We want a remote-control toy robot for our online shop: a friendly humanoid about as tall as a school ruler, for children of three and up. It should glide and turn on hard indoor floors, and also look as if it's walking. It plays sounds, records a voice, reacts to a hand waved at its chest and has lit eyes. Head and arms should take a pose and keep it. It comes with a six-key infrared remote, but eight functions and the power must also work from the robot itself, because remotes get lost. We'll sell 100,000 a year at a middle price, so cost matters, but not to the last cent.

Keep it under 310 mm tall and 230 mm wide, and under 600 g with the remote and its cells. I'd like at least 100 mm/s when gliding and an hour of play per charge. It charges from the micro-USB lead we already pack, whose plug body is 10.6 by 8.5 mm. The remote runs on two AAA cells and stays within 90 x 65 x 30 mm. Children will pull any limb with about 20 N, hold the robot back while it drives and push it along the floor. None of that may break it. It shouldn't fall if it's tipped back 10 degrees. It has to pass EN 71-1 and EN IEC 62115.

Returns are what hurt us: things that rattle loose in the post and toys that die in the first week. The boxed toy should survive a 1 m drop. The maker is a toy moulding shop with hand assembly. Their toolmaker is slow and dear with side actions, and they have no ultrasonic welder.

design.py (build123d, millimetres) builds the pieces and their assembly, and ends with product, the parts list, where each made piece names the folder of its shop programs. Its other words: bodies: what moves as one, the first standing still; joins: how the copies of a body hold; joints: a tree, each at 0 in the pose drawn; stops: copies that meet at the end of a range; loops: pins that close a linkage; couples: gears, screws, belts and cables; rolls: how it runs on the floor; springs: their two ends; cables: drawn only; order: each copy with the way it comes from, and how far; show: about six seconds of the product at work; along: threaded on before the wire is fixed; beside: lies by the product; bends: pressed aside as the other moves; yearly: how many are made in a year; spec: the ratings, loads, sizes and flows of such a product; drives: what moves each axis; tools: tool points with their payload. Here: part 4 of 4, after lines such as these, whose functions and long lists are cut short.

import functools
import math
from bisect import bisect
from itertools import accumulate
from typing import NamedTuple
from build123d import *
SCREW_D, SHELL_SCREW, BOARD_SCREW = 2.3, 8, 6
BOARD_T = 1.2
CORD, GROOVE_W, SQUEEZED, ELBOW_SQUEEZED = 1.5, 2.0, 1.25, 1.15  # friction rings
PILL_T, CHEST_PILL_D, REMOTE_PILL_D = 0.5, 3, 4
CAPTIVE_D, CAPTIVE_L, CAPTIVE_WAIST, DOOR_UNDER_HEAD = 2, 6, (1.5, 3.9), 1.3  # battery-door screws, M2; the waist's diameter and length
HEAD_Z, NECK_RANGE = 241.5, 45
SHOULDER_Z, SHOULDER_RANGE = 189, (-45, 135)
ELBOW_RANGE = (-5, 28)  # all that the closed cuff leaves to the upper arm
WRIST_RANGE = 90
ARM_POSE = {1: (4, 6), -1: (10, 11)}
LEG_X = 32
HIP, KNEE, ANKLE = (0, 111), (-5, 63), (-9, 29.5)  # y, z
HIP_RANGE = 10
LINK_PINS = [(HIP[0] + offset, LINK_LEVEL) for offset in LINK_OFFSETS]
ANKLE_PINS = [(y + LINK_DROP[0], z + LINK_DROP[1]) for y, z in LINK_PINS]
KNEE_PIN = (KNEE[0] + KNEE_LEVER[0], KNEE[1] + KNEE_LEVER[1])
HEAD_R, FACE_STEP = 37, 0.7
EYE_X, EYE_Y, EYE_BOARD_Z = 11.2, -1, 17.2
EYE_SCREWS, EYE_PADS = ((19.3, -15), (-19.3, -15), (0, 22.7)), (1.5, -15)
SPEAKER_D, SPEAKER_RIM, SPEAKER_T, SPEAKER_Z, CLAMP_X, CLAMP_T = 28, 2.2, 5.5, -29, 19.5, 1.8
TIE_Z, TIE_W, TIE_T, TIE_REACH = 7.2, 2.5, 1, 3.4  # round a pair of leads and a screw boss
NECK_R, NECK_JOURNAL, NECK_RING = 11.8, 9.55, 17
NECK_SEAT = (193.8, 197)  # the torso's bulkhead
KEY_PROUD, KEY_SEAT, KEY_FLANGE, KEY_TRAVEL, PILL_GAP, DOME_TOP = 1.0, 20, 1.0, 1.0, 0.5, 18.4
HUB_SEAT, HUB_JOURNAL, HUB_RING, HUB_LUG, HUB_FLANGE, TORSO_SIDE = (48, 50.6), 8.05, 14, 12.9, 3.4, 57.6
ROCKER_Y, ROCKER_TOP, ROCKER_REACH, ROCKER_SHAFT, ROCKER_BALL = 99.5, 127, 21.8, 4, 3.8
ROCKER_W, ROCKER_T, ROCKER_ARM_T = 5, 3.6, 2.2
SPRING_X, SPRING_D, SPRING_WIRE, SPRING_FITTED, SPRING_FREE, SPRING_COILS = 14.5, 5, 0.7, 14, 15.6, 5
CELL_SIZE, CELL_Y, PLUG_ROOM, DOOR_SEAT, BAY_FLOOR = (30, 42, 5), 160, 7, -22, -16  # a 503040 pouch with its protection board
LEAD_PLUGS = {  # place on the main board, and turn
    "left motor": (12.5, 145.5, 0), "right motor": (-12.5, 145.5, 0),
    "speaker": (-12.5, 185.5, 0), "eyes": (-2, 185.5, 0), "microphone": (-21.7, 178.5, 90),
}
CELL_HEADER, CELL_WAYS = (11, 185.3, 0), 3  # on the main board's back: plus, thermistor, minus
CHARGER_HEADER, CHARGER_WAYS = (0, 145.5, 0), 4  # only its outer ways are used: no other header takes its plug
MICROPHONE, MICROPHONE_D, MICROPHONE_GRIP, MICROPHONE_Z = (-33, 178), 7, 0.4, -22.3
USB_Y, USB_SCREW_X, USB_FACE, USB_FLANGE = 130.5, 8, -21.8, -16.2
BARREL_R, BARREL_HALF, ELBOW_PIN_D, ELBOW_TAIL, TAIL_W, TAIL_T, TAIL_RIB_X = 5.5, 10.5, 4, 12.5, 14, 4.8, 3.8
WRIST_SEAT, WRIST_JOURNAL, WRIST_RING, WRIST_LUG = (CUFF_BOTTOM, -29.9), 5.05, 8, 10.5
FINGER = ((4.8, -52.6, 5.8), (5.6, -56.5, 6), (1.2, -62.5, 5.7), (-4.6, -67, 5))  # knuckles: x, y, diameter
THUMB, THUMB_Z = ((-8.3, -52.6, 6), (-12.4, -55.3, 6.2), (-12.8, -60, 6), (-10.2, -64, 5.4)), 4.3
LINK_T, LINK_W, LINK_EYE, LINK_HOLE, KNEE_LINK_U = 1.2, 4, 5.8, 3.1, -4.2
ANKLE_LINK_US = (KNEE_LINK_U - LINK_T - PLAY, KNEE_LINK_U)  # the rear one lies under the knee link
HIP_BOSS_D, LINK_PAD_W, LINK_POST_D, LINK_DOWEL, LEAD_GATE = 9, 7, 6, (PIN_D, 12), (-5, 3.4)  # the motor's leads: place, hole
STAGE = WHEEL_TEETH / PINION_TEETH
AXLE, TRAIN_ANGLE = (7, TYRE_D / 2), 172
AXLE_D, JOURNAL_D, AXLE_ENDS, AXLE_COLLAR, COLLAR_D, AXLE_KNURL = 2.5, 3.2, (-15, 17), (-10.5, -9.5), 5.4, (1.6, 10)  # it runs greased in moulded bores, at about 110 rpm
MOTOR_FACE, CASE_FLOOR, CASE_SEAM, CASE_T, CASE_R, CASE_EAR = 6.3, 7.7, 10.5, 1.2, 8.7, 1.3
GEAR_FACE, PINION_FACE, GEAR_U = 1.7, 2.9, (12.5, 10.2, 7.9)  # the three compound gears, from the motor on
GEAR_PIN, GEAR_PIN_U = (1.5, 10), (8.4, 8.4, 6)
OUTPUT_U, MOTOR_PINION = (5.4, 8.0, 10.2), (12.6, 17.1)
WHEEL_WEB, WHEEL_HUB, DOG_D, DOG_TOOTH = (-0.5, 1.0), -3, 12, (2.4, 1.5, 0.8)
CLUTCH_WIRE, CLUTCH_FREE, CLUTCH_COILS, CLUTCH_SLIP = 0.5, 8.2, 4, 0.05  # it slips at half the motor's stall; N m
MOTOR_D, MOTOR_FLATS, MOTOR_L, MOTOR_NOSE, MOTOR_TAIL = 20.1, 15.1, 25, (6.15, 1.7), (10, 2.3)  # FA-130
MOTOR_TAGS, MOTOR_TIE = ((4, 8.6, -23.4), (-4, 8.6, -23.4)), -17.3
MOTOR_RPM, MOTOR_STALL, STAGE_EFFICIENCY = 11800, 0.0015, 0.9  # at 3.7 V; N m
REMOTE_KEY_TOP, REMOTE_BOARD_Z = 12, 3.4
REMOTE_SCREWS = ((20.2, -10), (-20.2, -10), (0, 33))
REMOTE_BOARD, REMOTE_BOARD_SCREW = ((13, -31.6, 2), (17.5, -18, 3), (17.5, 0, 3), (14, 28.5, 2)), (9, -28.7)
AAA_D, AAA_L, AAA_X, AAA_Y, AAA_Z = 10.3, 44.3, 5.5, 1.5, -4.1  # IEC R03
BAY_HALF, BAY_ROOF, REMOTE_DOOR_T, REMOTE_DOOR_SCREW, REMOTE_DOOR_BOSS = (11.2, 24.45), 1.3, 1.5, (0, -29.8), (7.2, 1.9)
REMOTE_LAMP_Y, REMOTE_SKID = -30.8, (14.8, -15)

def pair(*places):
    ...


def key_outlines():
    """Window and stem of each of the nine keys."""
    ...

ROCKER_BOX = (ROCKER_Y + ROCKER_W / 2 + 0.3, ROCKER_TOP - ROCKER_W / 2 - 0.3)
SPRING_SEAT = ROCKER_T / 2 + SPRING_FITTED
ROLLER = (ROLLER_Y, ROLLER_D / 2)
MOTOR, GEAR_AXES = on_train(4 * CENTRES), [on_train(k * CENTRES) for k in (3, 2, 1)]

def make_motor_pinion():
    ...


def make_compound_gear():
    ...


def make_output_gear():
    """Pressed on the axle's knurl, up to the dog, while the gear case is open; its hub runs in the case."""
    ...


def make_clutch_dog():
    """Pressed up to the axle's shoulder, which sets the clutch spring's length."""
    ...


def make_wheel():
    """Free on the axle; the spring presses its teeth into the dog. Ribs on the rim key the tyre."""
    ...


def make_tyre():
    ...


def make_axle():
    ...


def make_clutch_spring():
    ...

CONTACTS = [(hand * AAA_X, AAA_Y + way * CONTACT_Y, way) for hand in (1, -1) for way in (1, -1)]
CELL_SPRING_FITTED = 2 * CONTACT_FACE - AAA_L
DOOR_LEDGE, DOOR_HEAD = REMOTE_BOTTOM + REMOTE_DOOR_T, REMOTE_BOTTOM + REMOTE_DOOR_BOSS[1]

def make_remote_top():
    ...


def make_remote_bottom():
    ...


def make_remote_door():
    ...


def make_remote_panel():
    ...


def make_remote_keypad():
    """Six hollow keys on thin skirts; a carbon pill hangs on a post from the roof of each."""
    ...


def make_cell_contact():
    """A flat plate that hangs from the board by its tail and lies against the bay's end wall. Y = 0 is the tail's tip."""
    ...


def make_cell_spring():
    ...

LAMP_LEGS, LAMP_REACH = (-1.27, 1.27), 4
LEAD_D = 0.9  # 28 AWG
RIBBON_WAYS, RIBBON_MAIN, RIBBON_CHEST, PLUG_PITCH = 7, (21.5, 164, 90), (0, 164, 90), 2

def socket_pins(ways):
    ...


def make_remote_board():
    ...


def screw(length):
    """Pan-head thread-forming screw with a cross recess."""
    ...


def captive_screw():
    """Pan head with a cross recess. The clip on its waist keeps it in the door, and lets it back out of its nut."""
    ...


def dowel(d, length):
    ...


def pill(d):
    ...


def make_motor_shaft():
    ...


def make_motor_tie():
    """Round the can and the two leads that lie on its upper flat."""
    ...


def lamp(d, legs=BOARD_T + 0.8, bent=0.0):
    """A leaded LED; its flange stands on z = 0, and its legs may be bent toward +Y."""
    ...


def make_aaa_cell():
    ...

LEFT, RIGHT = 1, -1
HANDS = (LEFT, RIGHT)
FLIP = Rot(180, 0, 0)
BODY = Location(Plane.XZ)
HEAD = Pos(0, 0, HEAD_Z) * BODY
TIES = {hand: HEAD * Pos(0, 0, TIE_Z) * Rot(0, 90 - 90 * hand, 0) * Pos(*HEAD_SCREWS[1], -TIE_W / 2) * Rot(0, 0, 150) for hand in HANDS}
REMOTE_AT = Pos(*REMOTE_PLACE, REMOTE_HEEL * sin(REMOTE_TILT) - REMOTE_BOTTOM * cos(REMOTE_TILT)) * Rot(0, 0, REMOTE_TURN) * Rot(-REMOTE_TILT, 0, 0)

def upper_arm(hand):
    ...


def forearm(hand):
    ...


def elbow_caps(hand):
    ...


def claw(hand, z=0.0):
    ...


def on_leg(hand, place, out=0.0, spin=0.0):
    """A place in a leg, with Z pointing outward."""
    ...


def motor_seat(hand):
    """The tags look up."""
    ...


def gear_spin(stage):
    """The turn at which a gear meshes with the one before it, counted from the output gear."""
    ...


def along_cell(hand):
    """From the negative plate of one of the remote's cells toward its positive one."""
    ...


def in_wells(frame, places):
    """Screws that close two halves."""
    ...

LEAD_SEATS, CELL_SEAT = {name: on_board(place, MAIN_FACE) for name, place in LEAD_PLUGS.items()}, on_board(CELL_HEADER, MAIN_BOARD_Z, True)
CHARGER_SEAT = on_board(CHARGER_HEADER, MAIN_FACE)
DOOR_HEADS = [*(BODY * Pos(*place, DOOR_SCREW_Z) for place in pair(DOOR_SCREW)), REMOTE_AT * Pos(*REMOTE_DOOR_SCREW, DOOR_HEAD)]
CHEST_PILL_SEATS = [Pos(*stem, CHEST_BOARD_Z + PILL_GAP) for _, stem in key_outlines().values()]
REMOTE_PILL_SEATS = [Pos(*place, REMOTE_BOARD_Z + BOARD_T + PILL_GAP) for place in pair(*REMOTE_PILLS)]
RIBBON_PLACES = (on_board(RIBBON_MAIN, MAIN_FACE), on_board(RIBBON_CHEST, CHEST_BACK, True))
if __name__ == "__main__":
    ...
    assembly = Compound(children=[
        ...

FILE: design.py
        *[motor_seat(hand) * Pos(0, 0, MOTOR_TIE) * make_motor_tie() for hand in HANDS],  # Motor tie
        *[on_leg(hand, MOTOR, MOTOR_FACE) * make_motor_shaft() for hand in HANDS],  # Motor shaft
        *[on_leg(hand, MOTOR, MOTOR_PINION[0], gear_spin(4)) * make_motor_pinion() for hand in HANDS],  # Motor pinion
        *[on_leg(hand, GEAR_AXES[k], GEAR_PIN_U[k]) * dowel(*GEAR_PIN) for hand in HANDS for k in range(3)],  # Gear pin

        *[on_leg(hand, GEAR_AXES[k], GEAR_U[k], gear_spin(3 - k)) * make_compound_gear() for hand in HANDS for k in range(3)],  # Compound gear
        *[on_leg(hand, AXLE, 0, gear_spin(0)) * make_output_gear() for hand in HANDS],  # Output gear
        *[on_leg(hand, AXLE) * make_axle() for hand in HANDS],  # Axle
        *[on_leg(hand, AXLE) * make_clutch_dog() for hand in HANDS],  # Clutch dog
        *[on_leg(hand, AXLE, AXLE_COLLAR[1]) * make_clutch_spring() for hand in HANDS],  # Clutch spring
        *[on_leg(hand, AXLE) * make_wheel() for hand in HANDS],  # Wheel
        *[on_leg(hand, AXLE) * make_tyre() for hand in HANDS],  # Tyre
        REMOTE_AT * make_remote_bottom(),  # Remote bottom-1
        REMOTE_AT * make_remote_top(),  # Remote top-1
        *in_wells(REMOTE_AT, REMOTE_SCREWS),  # Remote screw
        REMOTE_AT * make_remote_panel(),  # Remote panel-1
        REMOTE_AT * make_remote_keypad(),  # Remote keypad-1
        *[REMOTE_AT * place * pill(REMOTE_PILL_D) for place in REMOTE_PILL_SEATS],  # Remote key pill
        REMOTE_AT * Pos(0, 0, REMOTE_BOARD_Z) * make_remote_board(),  # Remote board-1
        *[REMOTE_AT * Pos(*place, REMOTE_BOARD_Z + BOARD_T) * screw(BOARD_SCREW) for place in pair(REMOTE_BOARD_SCREW)],  # Remote board screw
        REMOTE_AT * Pos(0, REMOTE_LAMP_Y, 0) * Rot(90, 0, 0) * lamp(5, LAMP_REACH, REMOTE_BOARD_Z + BOARD_T + 0.5),  # Remote lamp-1
        *[REMOTE_AT * Pos(x, y, REMOTE_BOARD_Z + BOARD_T) * Rot(-90, 0, 0) * make_cell_contact() for x, y, _ in CONTACTS],  # Cell contact
        *[along_cell(hand) * make_cell_spring() for hand in HANDS],  # Cell spring
        *[along_cell(hand) * Pos(0, 0, CELL_SPRING_FITTED) * make_aaa_cell() for hand in HANDS],  # AAA cell
        REMOTE_AT * make_remote_door(),  # Remote door-1
        DOOR_HEADS[2] * FLIP * captive_screw(),  # Remote door screw-1
    ])


# ================================================================ product
SIDES = {LEFT: "left", RIGHT: "right"}
FRONT, BACK, UP, DOWN, FORWARD_SWING = (0, -1, 0), (0, 1, 0), (0, 0, 1), (0, 0, -1), (-1, 0, 0)
WHITE, RED, BLACK, GREY, NATURAL = "#f6f6f2 plastic", "#e8281c plastic", "#18181a plastic", "#b4b6b6 plastic", "#ece8dc plastic"
KEY_NAMES = {(name, hand): "Power key" if name == "power" else f"{SIDES[hand].title()} {name} key" for name, hand in key_outlines()}
ANKLE_LINKS = ("ankle link", "front ankle link")
HALF_STEP = 11  # how far a foot moves under the body from the middle of the stride to its end
RATIO = STAGE**4
WHEEL_STALL = MOTOR_STALL * RATIO * STAGE_EFFICIENCY**4


def handed(*names):
    return [f"{side.title()} {name}" for side in SIDES.values() for name in names]


def every(name, count):
    return [f"{name}-{k + 1}" for k in range(count)]


def own(hand, *names, each=1):
    """The copies that belong to one side: the left ones are numbered first, and a name in small letters is a handed piece."""
    first = 0 if hand == LEFT else each
    return [f"{SIDES[hand].title()} {name}-1" if name[0].islower() else f"{name}-{first + k + 1}" for name in names for k in range(each)]


def at(place, *point):
    return tuple((place * Pos(*point)).position)


def toward(place, *way):
    return tuple(Vector(at(place, *way)) - place.position)


def in_leg(hand, place, out=0.0):
    return (hand * (LEG_X + out), *place)


MADE = {
    ("ABS", WHITE): [
        "Torso front", "Torso rear", "Cell door", "Head front", "Head rear", "Speaker clamp", "Forearm front", "Forearm rear", "Remote top", "Remote bottom", "Remote door",
        *handed("upper arm front", "upper arm rear", "hand front", "hand rear", "thigh outer", "thigh inner", "shin outer", "shin inner", "foot outer", "foot inner"),
    ],
    ("ABS", RED): ["Ear", "Forearm plate", "Knee plate", "Upper toe plate", "Lower toe plate", "Knee disc", "Ankle disc", *handed("thigh accent")],
    ("ABS", BLACK): ["Sensor bezel", "Waist cap", "Elbow cap", "Wheel", *handed("gear case", "gear cover")],
    ("ABS", GREY): list(KEY_NAMES.values()),
    ("ABS", "#3c3a3a plastic"): ["Remote panel"],
    ("PC", "#0e0e10 plastic"): ["Visor"],
    ("PVC", GREY): ["Fingers", "Thumb"],
    ("acetal (POM)", BLACK): ["Shoulder hub", "Roller"],
    ("acetal (POM)", NATURAL): ["Rocker", "Hip block", "Motor pinion", "Compound gear", "Output gear", "Clutch dog"],
    ("silicone", "#e6e6e4 plastic"): ["Key mat", "Remote keypad"],
    ("rubber NR", "black rubber"): ["Tyre"],
    ("cold-heading steel C10C", "zinc steel"): ["Hip pin", "Axle"],
    ("bolt steel 23MnB4", "zinc steel"): ["Link pin"],
    ("steel DC01", "zinc steel"): ["Knee link", "Ankle link"],
    ("stainless steel 304", "stainless steel"): ["Centring spring", "Clutch spring"],
    ("spring steel", "nickel"): ["Cell spring"],
    ("phosphor bronze", "nickel"): ["Cell contact"],
    ("FR4", "green plastic"): ["Main board", "Chest board", "Eye board", "Remote board"],
}
MOTOR_NAME = "130-size brushed DC motor with knurled shaft, 3-6 V, 0.8 A stalled"
BOUGHT = {
    **{f"{name} screw": {"bought": f"TAPPING {SCREW_D}x{SHELL_SCREW}"} for name in ("Torso", "Head", "Upper arm", "Forearm", "Hand", "Thigh", "Shin", "Foot", "Speaker", "Remote")},
    **{f"{name} screw": {"bought": f"TAPPING {SCREW_D}x{BOARD_SCREW}"} for name in ("Chest board", "Main board", "Eye board", "Socket", "Gearbox", "Remote board")},
    **{
        f"{name} screw": {
            "bought": f"captive pan-head screw M{CAPTIVE_D} x {CAPTIVE_L} with a waisted shank", "material": "steel", "finish": "zinc steel", "grams": 0.2,
            "threads": [{"male": True, "d": CAPTIVE_D, "pitch": 0.4, "from": (0, 0, -CAPTIVE_WAIST[1]), "to": (0, 0, -CAPTIVE_L)}],
        }
        for name in ("Door", "Remote door")
    },
    "Screw clip": {"bought": f"DIN6799 {CAPTIVE_WAIST[0]}"},
    "Door nut": {"bought": f"ISO4032 M{CAPTIVE_D}"},
    **{f"{name} dowel": {"bought": "ISO2338 {}x{}".format(*LINK_DOWEL)} for name in ("Shin", "Foot")},
    **{
        f"{name} key pill": {"bought": f"conductive carbon-silicone contact pill {d} x {PILL_T}, under 100 ohm", "material": "silicone", "finish": "black rubber", "grams": 0.01}
        for name, d in (("Chest", CHEST_PILL_D), ("Remote", REMOTE_PILL_D))
    },
    **{f"{name} ring": {"bought": f"ORING {bore}x{CORD}"} for name, bore in (("Neck", NECK_RING), ("Shoulder", HUB_RING), ("Elbow", ELBOW_PIN_D), ("Wrist", WRIST_RING))},
    "Gear pin": {"bought": "ISO2338 {}x{}".format(*GEAR_PIN)},
    "AAA cell": {"bought": "CELL AAA"},
    "Motor": {"bought": MOTOR_NAME, "material": "steel", "finish": "zinc steel", "grams": 16},
    "Motor shaft": {"bought": MOTOR_NAME, "material": "steel", "finish": "steel", "grams": 0.9},
    "Motor capacitor": {"bought": "ceramic disc capacitor 100 nF 50 V", "material": "ceramic", "finish": "#c8863c plastic", "grams": 0.1},
    **{name: {"bought": "cable tie 2.5 x 100", "material": "PA6", "finish": NATURAL, "grams": grams} for name, grams in (("Cable tie", 0.1), ("Motor tie", 0.2))},
    "Lithium cell": {"bought": "lithium polymer pack 30 x 42 x 5, 3.7 V 600 mAh 5C, with protection circuit and 10k thermistor on three leads", "material": "aluminium", "finish": "aluminium", "grams": 12},
    "Foam pad": {"bought": "self-adhesive foam pad 22 x 24 x 1.5", "material": "foam", "finish": "black foam", "grams": 0.1},
    "Speaker pad": {"bought": "self-adhesive foam dot 7 x 1.5", "material": "foam", "finish": "black foam", "grams": 0.01},
    "Speaker": {"bought": "loudspeaker 28 mm, 8 ohm 1 W", "material": "steel", "finish": "zinc steel", "grams": 5},
    "Microphone": {"bought": "electret microphone 6 mm in a rubber sleeve", "material": "rubber", "finish": "black rubber", "grams": 0.3},
    "Charging socket": {"bought": "micro-USB B socket on a screw-down carrier, 5 V 1 A", "material": "steel", "finish": "nickel", "grams": 1},
    "Receiver": {"bought": "infrared receiver IRM-H638T, 38 kHz, 2.7-5.5 V", "material": "epoxy", "finish": BLACK, "grams": 0.3},
    "Gesture emitter": {"bought": "infrared LED 5 mm, 940 nm, 0.07 W", "material": "epoxy", "finish": "clear", "grams": 0.3},
    "Remote lamp": {"bought": "infrared LED 5 mm, 940 nm, 0.07 W, legs bent", "material": "epoxy", "finish": "clear", "grams": 0.3},
    "Eye lamp": {"bought": "green LED 5 mm, 0.04 W", "material": "epoxy", "finish": "green clear", "grams": 0.3},
    **{
        f"{name} {part}": {"bought": f"JST PH {kind}, {ways} ways, 2 A", "material": "PA6", "finish": NATURAL, "grams": 0.07 * ways}
        for name, ways in (("Lead", 2), ("Cell", CELL_WAYS), ("Charger", CHARGER_WAYS), ("Ribbon", RIBBON_WAYS)) for part, kind in (("socket", "header"), ("plug", "crimp housing"))
    },
}
PIECES = {name: {"folder": name.lower().replace(" ", "_"), "material": material, "finish": finish} for (material, finish), names in MADE.items() for name in names} | BOUGHT
for name in ("Waist cap", "Forearm plate", "Knee disc", "Ankle disc", *handed("thigh accent")):
    PIECES[name]["set"] = True  # their studs are heat-staked
for name in ("Torso rear", "Remote bottom"):
    PIECES[name]["set"] = True  # their lugs are heat-staked over the door nuts

CHEST_PILLS, REMOTE_KEY_PILLS = every("Chest key pill", len(CHEST_PILL_SEATS)), every("Remote key pill", len(REMOTE_PILL_SEATS))
bodies = {
    "torso": ["Torso front-1", "Torso rear-1"],
    "head": [
        "Head front-1", "Head rear-1", "Visor-1", "Eye board-1", "Speaker-1", "Speaker pad-1", "Speaker clamp-1", "Neck ring-1",
        *every("Head screw", 4), *every("Ear", 2), *every("Eye lamp", 2), *every("Eye board screw", 3), *every("Speaker screw", 2), *every("Cable tie", 2),
    ],
    "rocker": ["Rocker-1"],
    **{name.lower(): [f"{name}-1"] for name in KEY_NAMES.values()},
}
joints = [
    {"name": "neck", "type": "hinge", "on": "torso", "moves": "head", "at": (0, 0, sum(NECK_SEAT) / 2), "axis": UP, "range": (-NECK_RANGE, NECK_RANGE), "holds_by": ["Neck ring-1", "Torso front-1"]},
    {"name": "rocker", "type": "hinge", "on": "torso", "moves": "rocker", "at": (0, 0, sum(ROCKER_BOX) / 2), "axis": UP},
    *(
        {"name": KEY_NAMES[key].lower(), "type": "slide", "on": "torso", "moves": KEY_NAMES[key].lower(), "at": at(BODY, *stem, KEY_SEAT), "axis": BACK, "range": (0, KEY_TRAVEL)}
        for key, (_, stem) in key_outlines().items()
    ),
]
stops = [{"joint": "neck", "at": way * NECK_RANGE, "between": ["Head rear-1", "Torso rear-1"]} for way in (1, -1)]
joins = [
    *([cap, "Torso front-1", "stake"] for cap in every("Waist cap", 2)),
    *([part, "Chest board-1", "solder"] for part in (*every("Gesture emitter", 2), "Receiver-1", "Ribbon socket-2")),
    *([part, "Main board-1", "solder"] for part in (*every("Lead socket", len(LEAD_PLUGS)), "Cell socket-1", "Charger socket-1", "Ribbon socket-1")),
    # the plugs are held by their headers' friction latches, and come out by hand
    *([*parts, "press"] for name, count in (("Lead", len(LEAD_PLUGS)), ("Cell", 1), ("Charger", 1), ("Ribbon", 2)) for parts in zip(every(f"{name} plug", count), every(f"{name} socket", count))),
    *([part, "Eye board-1", "solder"] for part in every("Eye lamp", 2)),
    *([part, "Remote board-1", "solder"] for part in ("Remote lamp-1", *every("Cell contact", 4))),
    *([spring, plate, "solder"] for spring, plate in zip(every("Cell spring", 2), every("Cell contact", 4)[::3])),
    ["Microphone-1", "Torso rear-1", "press"], ["Foam pad-1", "Torso rear-1", "glue"], ["Speaker pad-1", "Speaker-1", "glue"], ["Remote panel-1", "Remote top-1", "glue"],
    *([tie, "Head front-1", "tie"] for tie in every("Cable tie", 2)),
    *([shell, nut, "stake"] for nut, shell in zip(every("Door nut", 3), ("Torso rear-1", "Torso rear-1", "Remote bottom-1"))),
    # the carbon pills are bonded to their seats with silicone adhesive
    *([carbon, mat, "glue"] for mat, pills in (("Key mat-1", CHEST_PILLS), ("Remote keypad-1", REMOTE_KEY_PILLS)) for carbon in pills),
]
loops, couples, springs, drives, wheels = [], [], [], [], []
for hand, side in SIDES.items():
    shoulder_pose, elbow_pose = ARM_POSE[hand]
    across = (hand, 0, 0)
    gears = [f"{side} {name} gear" for name in ("first", "second", "third")]
    bodies |= {
        f"{side} upper arm": own(hand, "upper arm front", "upper arm rear", "Shoulder hub", "Shoulder ring") + own(hand, "Upper arm screw", each=2),
        f"{side} forearm": own(hand, "Forearm front", "Forearm rear", "Forearm plate") + own(hand, "Forearm screw", "Elbow cap", "Elbow ring", each=2),
        f"{side} hand": own(hand, "hand front", "hand rear", "Hand screw", "Fingers", "Thumb", "Wrist ring"),
        f"{side} thigh": own(hand, "thigh outer", "thigh inner", "thigh accent") + own(hand, "Thigh screw", each=2),
        f"{side} shin": own(hand, "shin outer", "shin inner", "Knee plate", "Knee disc", "Ankle disc", "Shin dowel") + own(hand, "Shin screw", each=2),
        f"{side} foot": own(hand, "foot outer", "foot inner", "Upper toe plate", "Lower toe plate", "gear case", "gear cover", "Motor", "Motor capacitor", "Motor tie") + own(hand, "Foot screw", "Gearbox screw", "Foot dowel", each=2) + own(hand, "Gear pin", each=3),
        f"{side} knee link": own(hand, "Knee link"),
        **{f"{side} {name}": [copy] for name, copy in zip(ANKLE_LINKS, own(hand, "Ankle link", each=2))},
        f"{side} rotor": own(hand, "Motor shaft", "Motor pinion"),
        **{name: [gear] for name, gear in zip(gears, own(hand, "Compound gear", each=3))},
        f"{side} wheel": own(hand, "Axle", "Output gear", "Clutch dog", "Clutch spring", "Wheel", "Tyre"),  # overloaded, the wheel slips on the dog
        f"{side} roller": own(hand, "Roller"),
    }
    arm_joints = (
        ("shoulder", "torso", "upper arm", (hand * sum(HUB_SEAT) / 2, 0, SHOULDER_Z), FORWARD_SWING, [end - shoulder_pose for end in SHOULDER_RANGE], [*own(hand, "Shoulder ring"), "Torso front-1"], [[*own(hand, "Shoulder hub"), "Torso front-1"]] * 2),
        ("elbow", f"{side} upper arm", "forearm", at(upper_arm(hand), 0, 0, 0), toward(upper_arm(hand), -1, 0, 0), [end - elbow_pose for end in ELBOW_RANGE], [own(hand, "Elbow ring", each=2)[0], *own(hand, "upper arm front")], [own(hand, "upper arm front", "Forearm front"), own(hand, "upper arm rear", "Forearm rear")]),
        ("wrist", f"{side} forearm", "hand", at(forearm(hand), 0, sum(WRIST_SEAT) / 2, 0), toward(forearm(hand), 0, -1, 0), [-WRIST_RANGE, WRIST_RANGE], own(hand, "Wrist ring", "Forearm front"), [own(hand, "hand front", "Forearm rear")] * 2),
    )
    for name, on, moves, place, axis, ends, friction, lugs in arm_joints:
        joints.append({"name": f"{side} {name}", "type": "hinge", "on": on, "moves": f"{side} {moves}", "at": place, "axis": axis, "range": ends, "holds_by": friction})
        stops += [{"joint": f"{side} {name}", "at": end, "between": between} for end, between in zip(ends, lugs)]
    leg_joints = (
        ("hip", "torso", "thigh", HIP, -8), ("knee", f"{side} thigh", "shin", KNEE, 0), ("ankle", f"{side} shin", "foot", ANKLE, 0),
        ("knee link", "torso", "knee link", LINK_PINS[0], KNEE_LINK_U + LINK_T / 2),
        *((name, "torso", name, place, u + LINK_T / 2) for name, place, u in zip(ANKLE_LINKS, LINK_PINS, ANKLE_LINK_US)),
        ("wheel", f"{side} foot", "wheel", AXLE, 0), ("roller", f"{side} foot", "roller", ROLLER, 0), ("rotor", f"{side} foot", "rotor", MOTOR, MOTOR_FACE),
        *((name, f"{side} foot", name, place, u) for name, place, u in zip(("first gear", "second gear", "third gear"), GEAR_AXES, GEAR_U)),
    )
    for name, on, moves, place, out in leg_joints:
        joint = {"name": f"{side} {name}", "type": "hinge", "on": on, "moves": f"{side} {moves}", "at": in_leg(hand, place, out), "axis": FORWARD_SWING}
        joints.append(joint | ({"range": (-HIP_RANGE, HIP_RANGE), "holds_by": [*own(hand, "Centring spring"), "Rocker-1"]} if name == "hip" else {}))
    stops += [{"joint": f"{side} hip", "at": way * HIP_RANGE, "between": [*own(hand, "thigh inner"), own(hand, "Link pin", each=2)[0]]} for way in (1, -1)]
    loops += [
        {"between": [f"{side} knee link", f"{side} shin"], "at": in_leg(hand, KNEE_PIN, KNEE_LINK_U + LINK_T / 2), "axis": across},
        *({"between": [f"{side} {name}", f"{side} foot"], "at": in_leg(hand, place, u + LINK_T / 2), "axis": across} for name, place, u in zip(ANKLE_LINKS, ANKLE_PINS, ANKLE_LINK_US)),
        {"between": [f"{side} thigh", "rocker"], "type": "slot", "at": (hand * ROCKER_REACH, 0, ROCKER_Y), "axis": across, "along": (hand * (HIP[1] - ROCKER_Y), 0, ROCKER_REACH)},
    ]
    train = list(zip((f"{side} rotor", *gears, f"{side} wheel"), (*own(hand, "Motor pinion"), *own(hand, "Compound gear", each=3), *own(hand, "Output gear"))))
    couples += [{"follows": fast, "drive": slow, "ratio": -STAGE, "between": [pinion, wheel]} for (fast, pinion), (slow, wheel) in reversed(list(zip(train, train[1:])))]
    springs += [
        {"copy": own(hand, "Centring spring")[0], "from": ["torso", at(BODY, hand * SPRING_X, ROCKER_TOP, SPRING_SEAT)], "to": ["rocker", at(BODY, hand * SPRING_X, ROCKER_TOP, ROCKER_T / 2)]},
        {"copy": own(hand, "Clutch spring")[0], "from": [f"{side} wheel", in_leg(hand, AXLE, AXLE_COLLAR[1])], "to": [f"{side} wheel", in_leg(hand, AXLE, WHEEL_HUB)]},
        {"copy": own(hand, "Cell spring")[0], "from": ["torso", at(along_cell(hand), 0, 0, 0)], "to": ["torso", at(along_cell(hand), 0, 0, CELL_SPRING_FITTED)]},
    ]
    drives.append({"joint": f"{side} wheel", "by": own(hand, "Motor", "Motor shaft"), "rated": round(0.3 * WHEEL_STALL, 3), "peak": CLUTCH_SLIP, "speed": round(6 * MOTOR_RPM / RATIO), "brake": False})
    wheels += [[f"{side} wheel", *own(hand, "Tyre")], [f"{side} roller", *own(hand, "Roller")]]
    joined = {
        "stake": (("Forearm plate", "Forearm front"), ("thigh accent", "thigh outer"), ("Knee disc", "shin outer"), ("Ankle disc", "shin outer")),
        "press": (("Motor pinion", "Motor shaft"), ("Output gear", "Axle"), ("Clutch dog", "Axle"), ("Tyre", "Wheel"), ("Hip pin", "Hip block")),
        "solder": (("Motor capacitor", "Motor"),),
        "tie": (("Motor tie", "Motor"),),
    }
    joins += [[*own(hand, *parts), how] for how, pairs in joined.items() for parts in pairs]
    joins += [[pin, *own(hand, "Hip block"), "press"] for pin in own(hand, "Link pin", each=2)]


# Electrics.
# Cell rail: lithium pack, 3.7 V, 2 A at most, on the three-way cell plug, through a resettable fuse. Only the charger and the load switch hang on it.
# Switched rail: 3.7 V behind the load switch. It feeds the motor driver, the amplifier and the regulator. The power key turns it on, and the controller holds it on; off, nothing draws current.
# Logic rail: 3.3 V, 0.6 A, from the regulator. Charge rail: micro-USB socket, 5 V, 0.3 A, on the four-way charger plug; the pack's thermistor stops the charge outside 0 to 45 C.
# Left and right motor (0.8 A stalled each): one bridge of the driver each, limited to 0.55 A, on the "left motor" and "right motor" pairs, through hip, thigh and shin.
# Speaker: amplifier, "speaker" pair. Eye lamps: one controller pin, "eyes" pair. Both pairs pass through the neck. Microphone: "microphone" pair.
# Keys, gesture emitters and receiver: chest board, on the seven-way ribbon, pin 1 to pin 1.
# The power key is the stop: it pulls the driver's enable low by itself, and the controller then lets go of the load switch, as it does when its watchdog resets it.
# Remote: two AAA cells, 3 V, 50 mA, through four contact plates on its board; a coil spring presses on each negative pole.
# Ribbon, motor, eye and speaker leads each lie in a service loop, so that they are plugged in with the torso's halves 100 apart.
def harness(seat, route, ends, apart=(1, 0, 0), colours=("red", "black"), pins=None):
    """Leads from a plug on the main board, side by side along a route, then each on its own to its terminal. A point of the route may name another way in which they lie apart."""
    return [
        {
            "d": LEAD_D, "finish": f"{colour} plastic",  # PVC
            "through": [
                ["torso", at(seat, pin, 0, 8), toward(seat, 0, 0, 1)],
                *([body, tuple(Vector(point) + Vector(way[0] if way else apart) * lane * 0.55), heading] for body, point, heading, *way in route), *end,
            ],
        }
        for pin, lane, colour, end in zip(pins or socket_pins(len(ends)), socket_pins(len(ends)), colours, ends)
    ]


def service_loop(depth, apart, *points):
    """Points (x, height, heading across, heading up) at one depth before the torso's seam."""
    return [("torso", at(BODY, x, y, depth), toward(BODY, across, up, 0), toward(BODY, 0, 0, apart)) for x, y, across, up in points]


def motor_leads(hand):
    side, seat = SIDES[hand], motor_seat(hand)
    across_waist = [(hand * x, y, hand * across, up) for x, y, across, up in ((4, 150, -1, 0.3), (-21, 152, -1, 0), (-27, 146, 0, -1), (-21, 140.5, 1, 0), (11, 140, 1, -0.1))]
    route = [
        *service_loop(8.2 - 1.7 * hand, hand, *across_waist), ("torso", (hand * 23, -5.5, 128), (hand, 0, -1)),
        (f"{side} thigh", in_leg(hand, (LEAD_GATE[0], 119.4), -0.4), (hand * 0.4, -0.2, -1)), (f"{side} thigh", in_leg(hand, (-7.5, 109), 2), DOWN), (f"{side} thigh", in_leg(hand, (-10.5, 88), 2.6), DOWN),
        (f"{side} shin", in_leg(hand, (-12.5, 62), 2), DOWN), (f"{side} foot", in_leg(hand, (-12, 41), 2), DOWN),
        (f"{side} foot", in_leg(hand, (-14, 32.3), 2), (0, -0.7, -1)), (f"{side} foot", in_leg(hand, (-23, 29.5), 2), (-hand * 0.2, -1, 0)),
    ]
    tied = (MOTOR_FLATS + LEAD_D) / 2 + 0.02
    past_sleeve_and_tie = ((tied + 1.5, -10.8), (tied, MOTOR_TIE + TIE_W + 0.2), (tied, MOTOR_TIE - 0.2))
    ends = [
        [*([f"{side} foot", at(seat, x, *place), (-hand, 0, 0)] for place in past_sleeve_and_tie), [f"{side} foot", at(seat, x, y, z), toward(seat, 0, 0.2, -1)]]
        for x, y, z in sorted(MOTOR_TAGS, key=lambda tag: at(seat, *tag)[1])
    ]
    return harness(LEAD_SEATS[f"{side} motor"], route, ends)


def ribbon_wire(pin):
    """From one pin of the main board's plug to the same pin of the chest board's, by way of a loop in the right of the chest."""
    loop = ((15, 0, 2.5, 0.95, -1, 0), (0, 2.5, -2, 0.7, -1, 0), (-35, 6, -2, 0.5, -1, 0), (-41, 6, 3.5, 0.5, 0, 1), (-35, 6, 9, 0.5, 1, 0), (-6.5, 0.5, 2, 0.95, 1, 0))  # x, rise, depth, spread, heading
    through = [["torso", at(BODY, x, RIBBON_MAIN[1] + rise + spread * pin, z), toward(BODY, across, 0, ahead)] for x, rise, z, spread, across, ahead in loop]
    main, chest = (["torso", at(place, pin, 0, 8), FRONT] for place in RIBBON_PLACES)
    return {"d": LEAD_D, "finish": "grey plastic", "through": [main, *through, chest]}


def through_tie(hand):
    """Two points of a pair's way forward through a tie in the head."""
    return [("head", at(TIES[hand], TIE_REACH, 0, TIE_W / 2 + hand * z), FRONT) for z in (-2.2, 1.8)]


NECK_FOOT, NECK_TOP = NECK_SEAT[0] - 2, HEAD_Z - HEAD_R + 8
CELL_TOP, CELL_MIDDLE = CELL_Y + CELL_SIZE[1] / 2, DOOR_SEAT + CELL_SIZE[2] / 2
SHOULDER_LOOP = ((6, 180, 1, -0.3), (35, 176, 1, 0), (41, 181.5, 0, 1), (35, 187, -1, 0), (10, 186.5, -1, 0))
cables = [
    *motor_leads(LEFT), *motor_leads(RIGHT),
    *harness(
        LEAD_SEATS["eyes"], [*service_loop(3.5, -1, *SHOULDER_LOOP), ("torso", (2.5, -1, NECK_FOOT + 1), UP), ("head", (2, -1, NECK_TOP), UP), *through_tie(LEFT)],
        [[["head", at(HEAD, x, EYE_PADS[1], EYE_BOARD_Z - BOARD_T), FRONT]] for x in (EYE_PADS[0], -EYE_PADS[0])], toward(TIES[LEFT], 0, 1, 0),
    ),
    *harness(
        LEAD_SEATS["speaker"], [*service_loop(7.5, -1, *SHOULDER_LOOP), ("torso", (-2, -2.5, NECK_FOOT + 1), UP), ("head", (-2, 1, NECK_TOP), UP), *through_tie(RIGHT), ("head", at(HEAD, -7, -18, 8), BACK)],
        [[["head", at(HEAD, x, -10.5, SPEAKER_Z + SPEAKER_RIM + 0.4), BACK]] for x in (-2, 2)], toward(TIES[RIGHT], 0, 1, 0),
    ),
    *harness(
        CELL_SEAT, [("torso", at(BODY, 5, CELL_HEADER[1], DOOR_SEAT + 1.2), (-1, 0, 0))],
        [[["torso", at(BODY, x, CELL_TOP, CELL_MIDDLE), DOWN]] for x in (1, -1, -3)], UP, ("red", "yellow", "black"),
    ),
    *harness(
        CHARGER_SEAT, [("torso", (0, -3, 141), DOWN), ("torso", (0, 5, 134), (0, 1, -0.4))],
        [[["torso", at(BODY, x, USB_Y, USB_FLANGE + BOARD_T), BACK]] for x in (-1, 1)], pins=socket_pins(CHARGER_WAYS)[:: CHARGER_WAYS - 1],
    ),
    *harness(
        LEAD_SEATS["microphone"], [("torso", (-26, -3.5, 178.5), (-1, 0, 0)), ("torso", (-32, 6, 178), BACK)],
        [[["torso", at(BODY, MICROPHONE[0], MICROPHONE[1] + y, MICROPHONE_Z + 3.5), BACK]] for y in (-1, 1)], UP,
    ),
    *(ribbon_wire(pin) for pin in socket_pins(RIBBON_WAYS)),
]


def put(copies, way=None, travel=40):
    return {"put": copies} | ({"from": way, "travel": travel} if way else {})


def stretched_on(copies):
    return {"put": copies, "in_place": "opened"}  # the rings are stretched over their flanges


def tied_on(copies):
    return {"put": copies, "in_place": "tied"}


def leg_steps(hand):
    side, out, inward = SIDES[hand], (hand, 0, 0), (-hand, 0, 0)
    first, second, third = own(hand, "Compound gear", each=3)
    return [
        {"group": f"{side} axle", "steps": [put(own(hand, "Axle")), *(put(own(hand, name), out) for name in ("Clutch spring", "Wheel", "Tyre", "Clutch dog"))]},
        {"group": f"{side} thigh cover", "steps": [put(own(hand, "thigh outer")), put(own(hand, "thigh accent"), out)]},
        {"group": f"{side} shin cover", "steps": [put(own(hand, "shin outer")), put(own(hand, "Knee disc", "Ankle disc"), out), put(own(hand, "Shin dowel"), inward)]},
        {"group": f"{side} boot", "steps": [
            put(own(hand, "gear case")), put(own(hand, "Motor", "Motor shaft"), inward), put(own(hand, "Motor capacitor"), toward(motor_seat(hand), 0, 1, 0)), tied_on(own(hand, "Motor tie")),
            put(own(hand, "Motor pinion"), out), put([f"@{side} axle"], inward), put(own(hand, "Output gear"), out),  # each is pressed against its shaft's free end
            put(own(hand, "Gear pin", each=3), out), *(put([gear], out) for gear in (third, second, first)), put(own(hand, "gear cover"), out), put(own(hand, "Gearbox screw", each=2), out),
            put(own(hand, "foot outer"), out, 60), put(own(hand, "Roller", "Upper toe plate", "Lower toe plate") + own(hand, "Foot dowel", each=2), inward),
        ]},
        {"group": f"{side} leg", "steps": [
            put(own(hand, "Hip block")), put(own(hand, "thigh inner"), out), put(own(hand, "Hip pin"), out),
            put(own(hand, "Ankle link", each=2), out), put(own(hand, "Knee link"), out), put(own(hand, "Link pin", each=2), out),
            put([f"@{side} boot"], out, 60), put(own(hand, "foot inner"), inward, 60), put(own(hand, "Foot screw", each=2), inward),
            put([f"@{side} thigh cover"], out), put(own(hand, "Thigh screw", each=2), inward),  # the motor's leads, with their plug on, are first laid along the open thigh
            put(own(hand, "shin inner"), inward, 60), put(own(hand, "Knee plate"), out, 50), put([f"@{side} shin cover"], out, 60), put(own(hand, "Shin screw", each=2), inward),
        ]},
    ]


def arm_steps(hand):
    side, upper, lower = SIDES[hand], upper_arm(hand), forearm(hand)
    ahead, behind = toward(lower, 0, 0, 1), toward(lower, 0, 0, -1)
    caps = [
        put([copy], toward(place, 0, 0, 1), 20)
        for place, *copies in zip(elbow_caps(hand), own(hand, "Elbow ring", each=2), own(hand, "Elbow cap", each=2)) for copy in copies
    ]
    return [
        {"group": f"{side} hand", "steps": [
            put(own(hand, "hand front")), put(own(hand, "Fingers", "Thumb"), behind), put(own(hand, "hand rear"), behind), put(own(hand, "Hand screw"), behind), stretched_on(own(hand, "Wrist ring")),
        ]},
        {"group": f"{side} upper arm", "steps": [
            put(own(hand, "upper arm front")), *(put(copies, toward(upper, 0, 0, -1)) for copies in (own(hand, "Shoulder hub"), own(hand, "upper arm rear"), own(hand, "Upper arm screw", each=2))),
            stretched_on(own(hand, "Shoulder ring")), *caps,
        ]},
        {"group": f"{side} arm", "steps": [
            put(own(hand, "Forearm front")), put(own(hand, "Forearm plate"), ahead), put([f"@{side} upper arm"], behind, 50), put([f"@{side} hand"], behind),
            put(own(hand, "Forearm rear"), behind, 50), put(own(hand, "Forearm screw", each=2), behind),
        ]},
    ]


LEAD_SOCKETS, LEAD_HOUSINGS = (every(f"Lead {part}", len(LEAD_PLUGS)) for part in ("socket", "plug"))
(*CELL_DOOR_CLIPS, REMOTE_CLIP), (*CELL_DOOR_NUTS, REMOTE_NUT) = every("Screw clip", 3), every("Door nut", 3)
REMOTE_UP, REMOTE_DOWN = toward(REMOTE_AT, 0, 0, 1), toward(REMOTE_AT, 0, 0, -1)
order = [
    *leg_steps(LEFT), *leg_steps(RIGHT), *arm_steps(LEFT), *arm_steps(RIGHT),
    {"group": "legs", "steps": [put(["Rocker-1"]), *(put([f"@{side} leg"], (hand, 0, 0), 60) for hand, side in SIDES.items())]},
    {"group": "eyes", "steps": [put(["Eye board-1"]), put(every("Eye lamp", 2), FRONT)]},
    {"group": "back of the head", "steps": [put(["Head rear-1"]), *(put(copies, FRONT) for copies in (["Speaker-1"], ["Speaker pad-1"], ["Speaker clamp-1"], every("Speaker screw", 2)))]},
    {"group": "head", "steps": [
        put(["Head front-1"]), *(put(copies, BACK, 50) for copies in (["Visor-1"], ["@eyes"], every("Eye board screw", 3))), tied_on(every("Cable tie", 2)),
        *(put(copies, BACK, 50) for copies in (every("Ear", 2), ["@back of the head"], every("Head screw", 4))), stretched_on(["Neck ring-1"]),
    ]},
    {"group": "chest board", "steps": [put(["Chest board-1"]), put([*every("Gesture emitter", 2), "Receiver-1"], FRONT), put(["Ribbon socket-2"], BACK)]},
    {"group": "main board", "steps": [put(["Main board-1"]), put([*LEAD_SOCKETS, "Charger socket-1", "Ribbon socket-1"], FRONT), put(["Cell socket-1"], BACK)]},
    {"group": "key mat", "steps": [put(["Key mat-1"]), put(CHEST_PILLS, BACK)]},
    {"group": "cell door", "steps": [put(["Cell door-1"]), put(every("Door screw", 2), BACK), put(CELL_DOOR_CLIPS, (-1, 0, 0), 5)]},
    put(["Torso front-1"]), put(every("Waist cap", 2), FRONT),
    *(put(copies, BACK) for copies in ([f"{name}-1" for name in KEY_NAMES.values()], ["Sensor bezel-1"], ["@key mat"], ["@chest board"], every("Chest board screw", 5), ["Ribbon plug-2"], every("Centring spring", 2))),
    *(put([f"@{group}"], BACK, 100) for group in ("legs", "left arm", "right arm", "head")),
    {"group": "back", "steps": [  # it is held beside the front half while the leads of legs, head and chest board are plugged in
        put(["Torso rear-1"]),
        *(put(copies, FRONT) for copies in (["Microphone-1", "Charging socket-1", *CELL_DOOR_NUTS], every("Socket screw", 2), ["@main board"], every("Main board screw", 4), [*LEAD_HOUSINGS, "Charger plug-1", "Ribbon plug-1"])),
    ]},
    put(["@back"], BACK, 100),
    *(put(copies, BACK) for copies in (every("Torso screw", 6), ["Foam pad-1"], ["Cell plug-1"], ["Lithium cell-1"], ["@cell door"])),
    {"group": "keypad", "steps": [put(["Remote keypad-1"]), put(REMOTE_KEY_PILLS, REMOTE_DOWN)]},
    {"group": "remote door", "steps": [put(["Remote door-1"]), put(["Remote door screw-1"], REMOTE_DOWN), put([REMOTE_CLIP], toward(REMOTE_AT, -1, 0, 0), 8)]},
    {"group": "remote board", "steps": [put(["Remote board-1"]), put(["Remote lamp-1", *every("Cell contact", 4)], REMOTE_DOWN), put(every("Cell spring", 2), REMOTE_DOWN)]},
    {"group": "remote", "steps": [
        put(["Remote bottom-1"]), *(put(copies, REMOTE_UP) for copies in ([REMOTE_NUT], ["@remote board"], every("Remote board screw", 2), ["@keypad"], ["Remote top-1"], ["Remote panel-1"])),
        put(every("Remote screw", 3), REMOTE_DOWN), put(every("AAA cell", 2), REMOTE_DOWN),
        {"put": ["@remote door"], "turn": {"at": at(REMOTE_AT, 0, AAA_Y + BAY_HALF[1], DOOR_LEDGE), "axis": toward(REMOTE_AT, 1, 0, 0), "angle": 7}, "path": [toward(REMOTE_AT, 0, -2.2, 0), toward(REMOTE_AT, 0, 0, -20)]},
    ]},
    put(["@remote"], (1, 0, 0), 60),
]

product = {
    "name": "Remote-control toy robot",
    "yearly": 100000,
    "pieces": PIECES,
    "bodies": bodies,
    "joins": joins,
    "joints": joints,
    "stops": stops,
    "loops": loops,
    "couples": couples,
    "springs": springs,
    "drives": drives,
    "tools": [{"on": own(hand, "Fingers")[0], "at": at(claw(hand), *FINGER[-1][:2], 0), "payload_kg": 0} for hand in HANDS],  # the hands hold nothing
    "rolls": {"along": FRONT, "wheels": wheels},
    "cables": cables,
    "order": order,
    "bends": [["Key mat-1", f"{name}-1"] for name in KEY_NAMES.values()],
    "beside": ["Remote bottom-1"],
    # It walks by short pulses of one wheel at a time: that foot steps ahead while the other stands. Both wheels together glide, and a long run of one turns it.
    "show": [
        {"move": {"power key": KEY_TRAVEL}, "seconds": 0.3},
        {"move": {"power key": 0}, "light": True, "seconds": 0.3},
        {"move": {"roll": HALF_STEP, "left hip": HIP_RANGE, "neck": 30, "left shoulder": -30, "right shoulder": 40, "right elbow": 15}, "seconds": 0.6},
        {"move": {"roll": 3 * HALF_STEP, "left hip": -HIP_RANGE, "neck": -30, "left shoulder": 50, "left elbow": 20, "right shoulder": -40, "right elbow": -11}, "seconds": 0.8},
        {"move": {"roll": 5 * HALF_STEP, "left hip": HIP_RANGE, "neck": 30, "left shoulder": -30, "left elbow": 0, "right shoulder": 40, "right elbow": 15}, "seconds": 0.8},
        {"move": {"roll": 6 * HALF_STEP, "left hip": 0, "neck": 0, "left shoulder": 30}, "seconds": 0.5},
        {"move": {"roll": 160, "left shoulder": 120, "right shoulder": 110, "left elbow": 20, "left wrist": 80, "right wrist": -80}, "seconds": 1.3},
        {"move": {"roll": 0, "left shoulder": 0, "right shoulder": 0, "left elbow": 0, "right elbow": 0, "left wrist": 0, "right wrist": 0}, "seconds": 1.7},
    ],
    "spec": {
        "grams": 520, "volts": 3.7, "run_hours": 1,
        # a child's 20 N at the end of each limb
        "loads": [
            {"on": "Left foot inner-1", "newtons": 20, "way": DOWN, "at": in_leg(LEFT, (-55, 37), -4)},
            {"on": "Left foot inner-1", "newtons": 20, "way": (1, 0, 0), "at": in_leg(LEFT, (-5, 7), -20)},
            {"on": "Thumb-1", "newtons": 20, "way": toward(claw(LEFT), -1, 0, 0), "at": at(claw(LEFT, THUMB_Z), *THUMB[-1][:2], 0)},
            *({"joint": joint, "newton_metres": torque} for joint, torque in (("neck", 1.0), ("left shoulder", 1.9), ("left elbow", 1.0), ("left wrist", 0.5), ("left hip", 1.6))),
        ],
    },
}
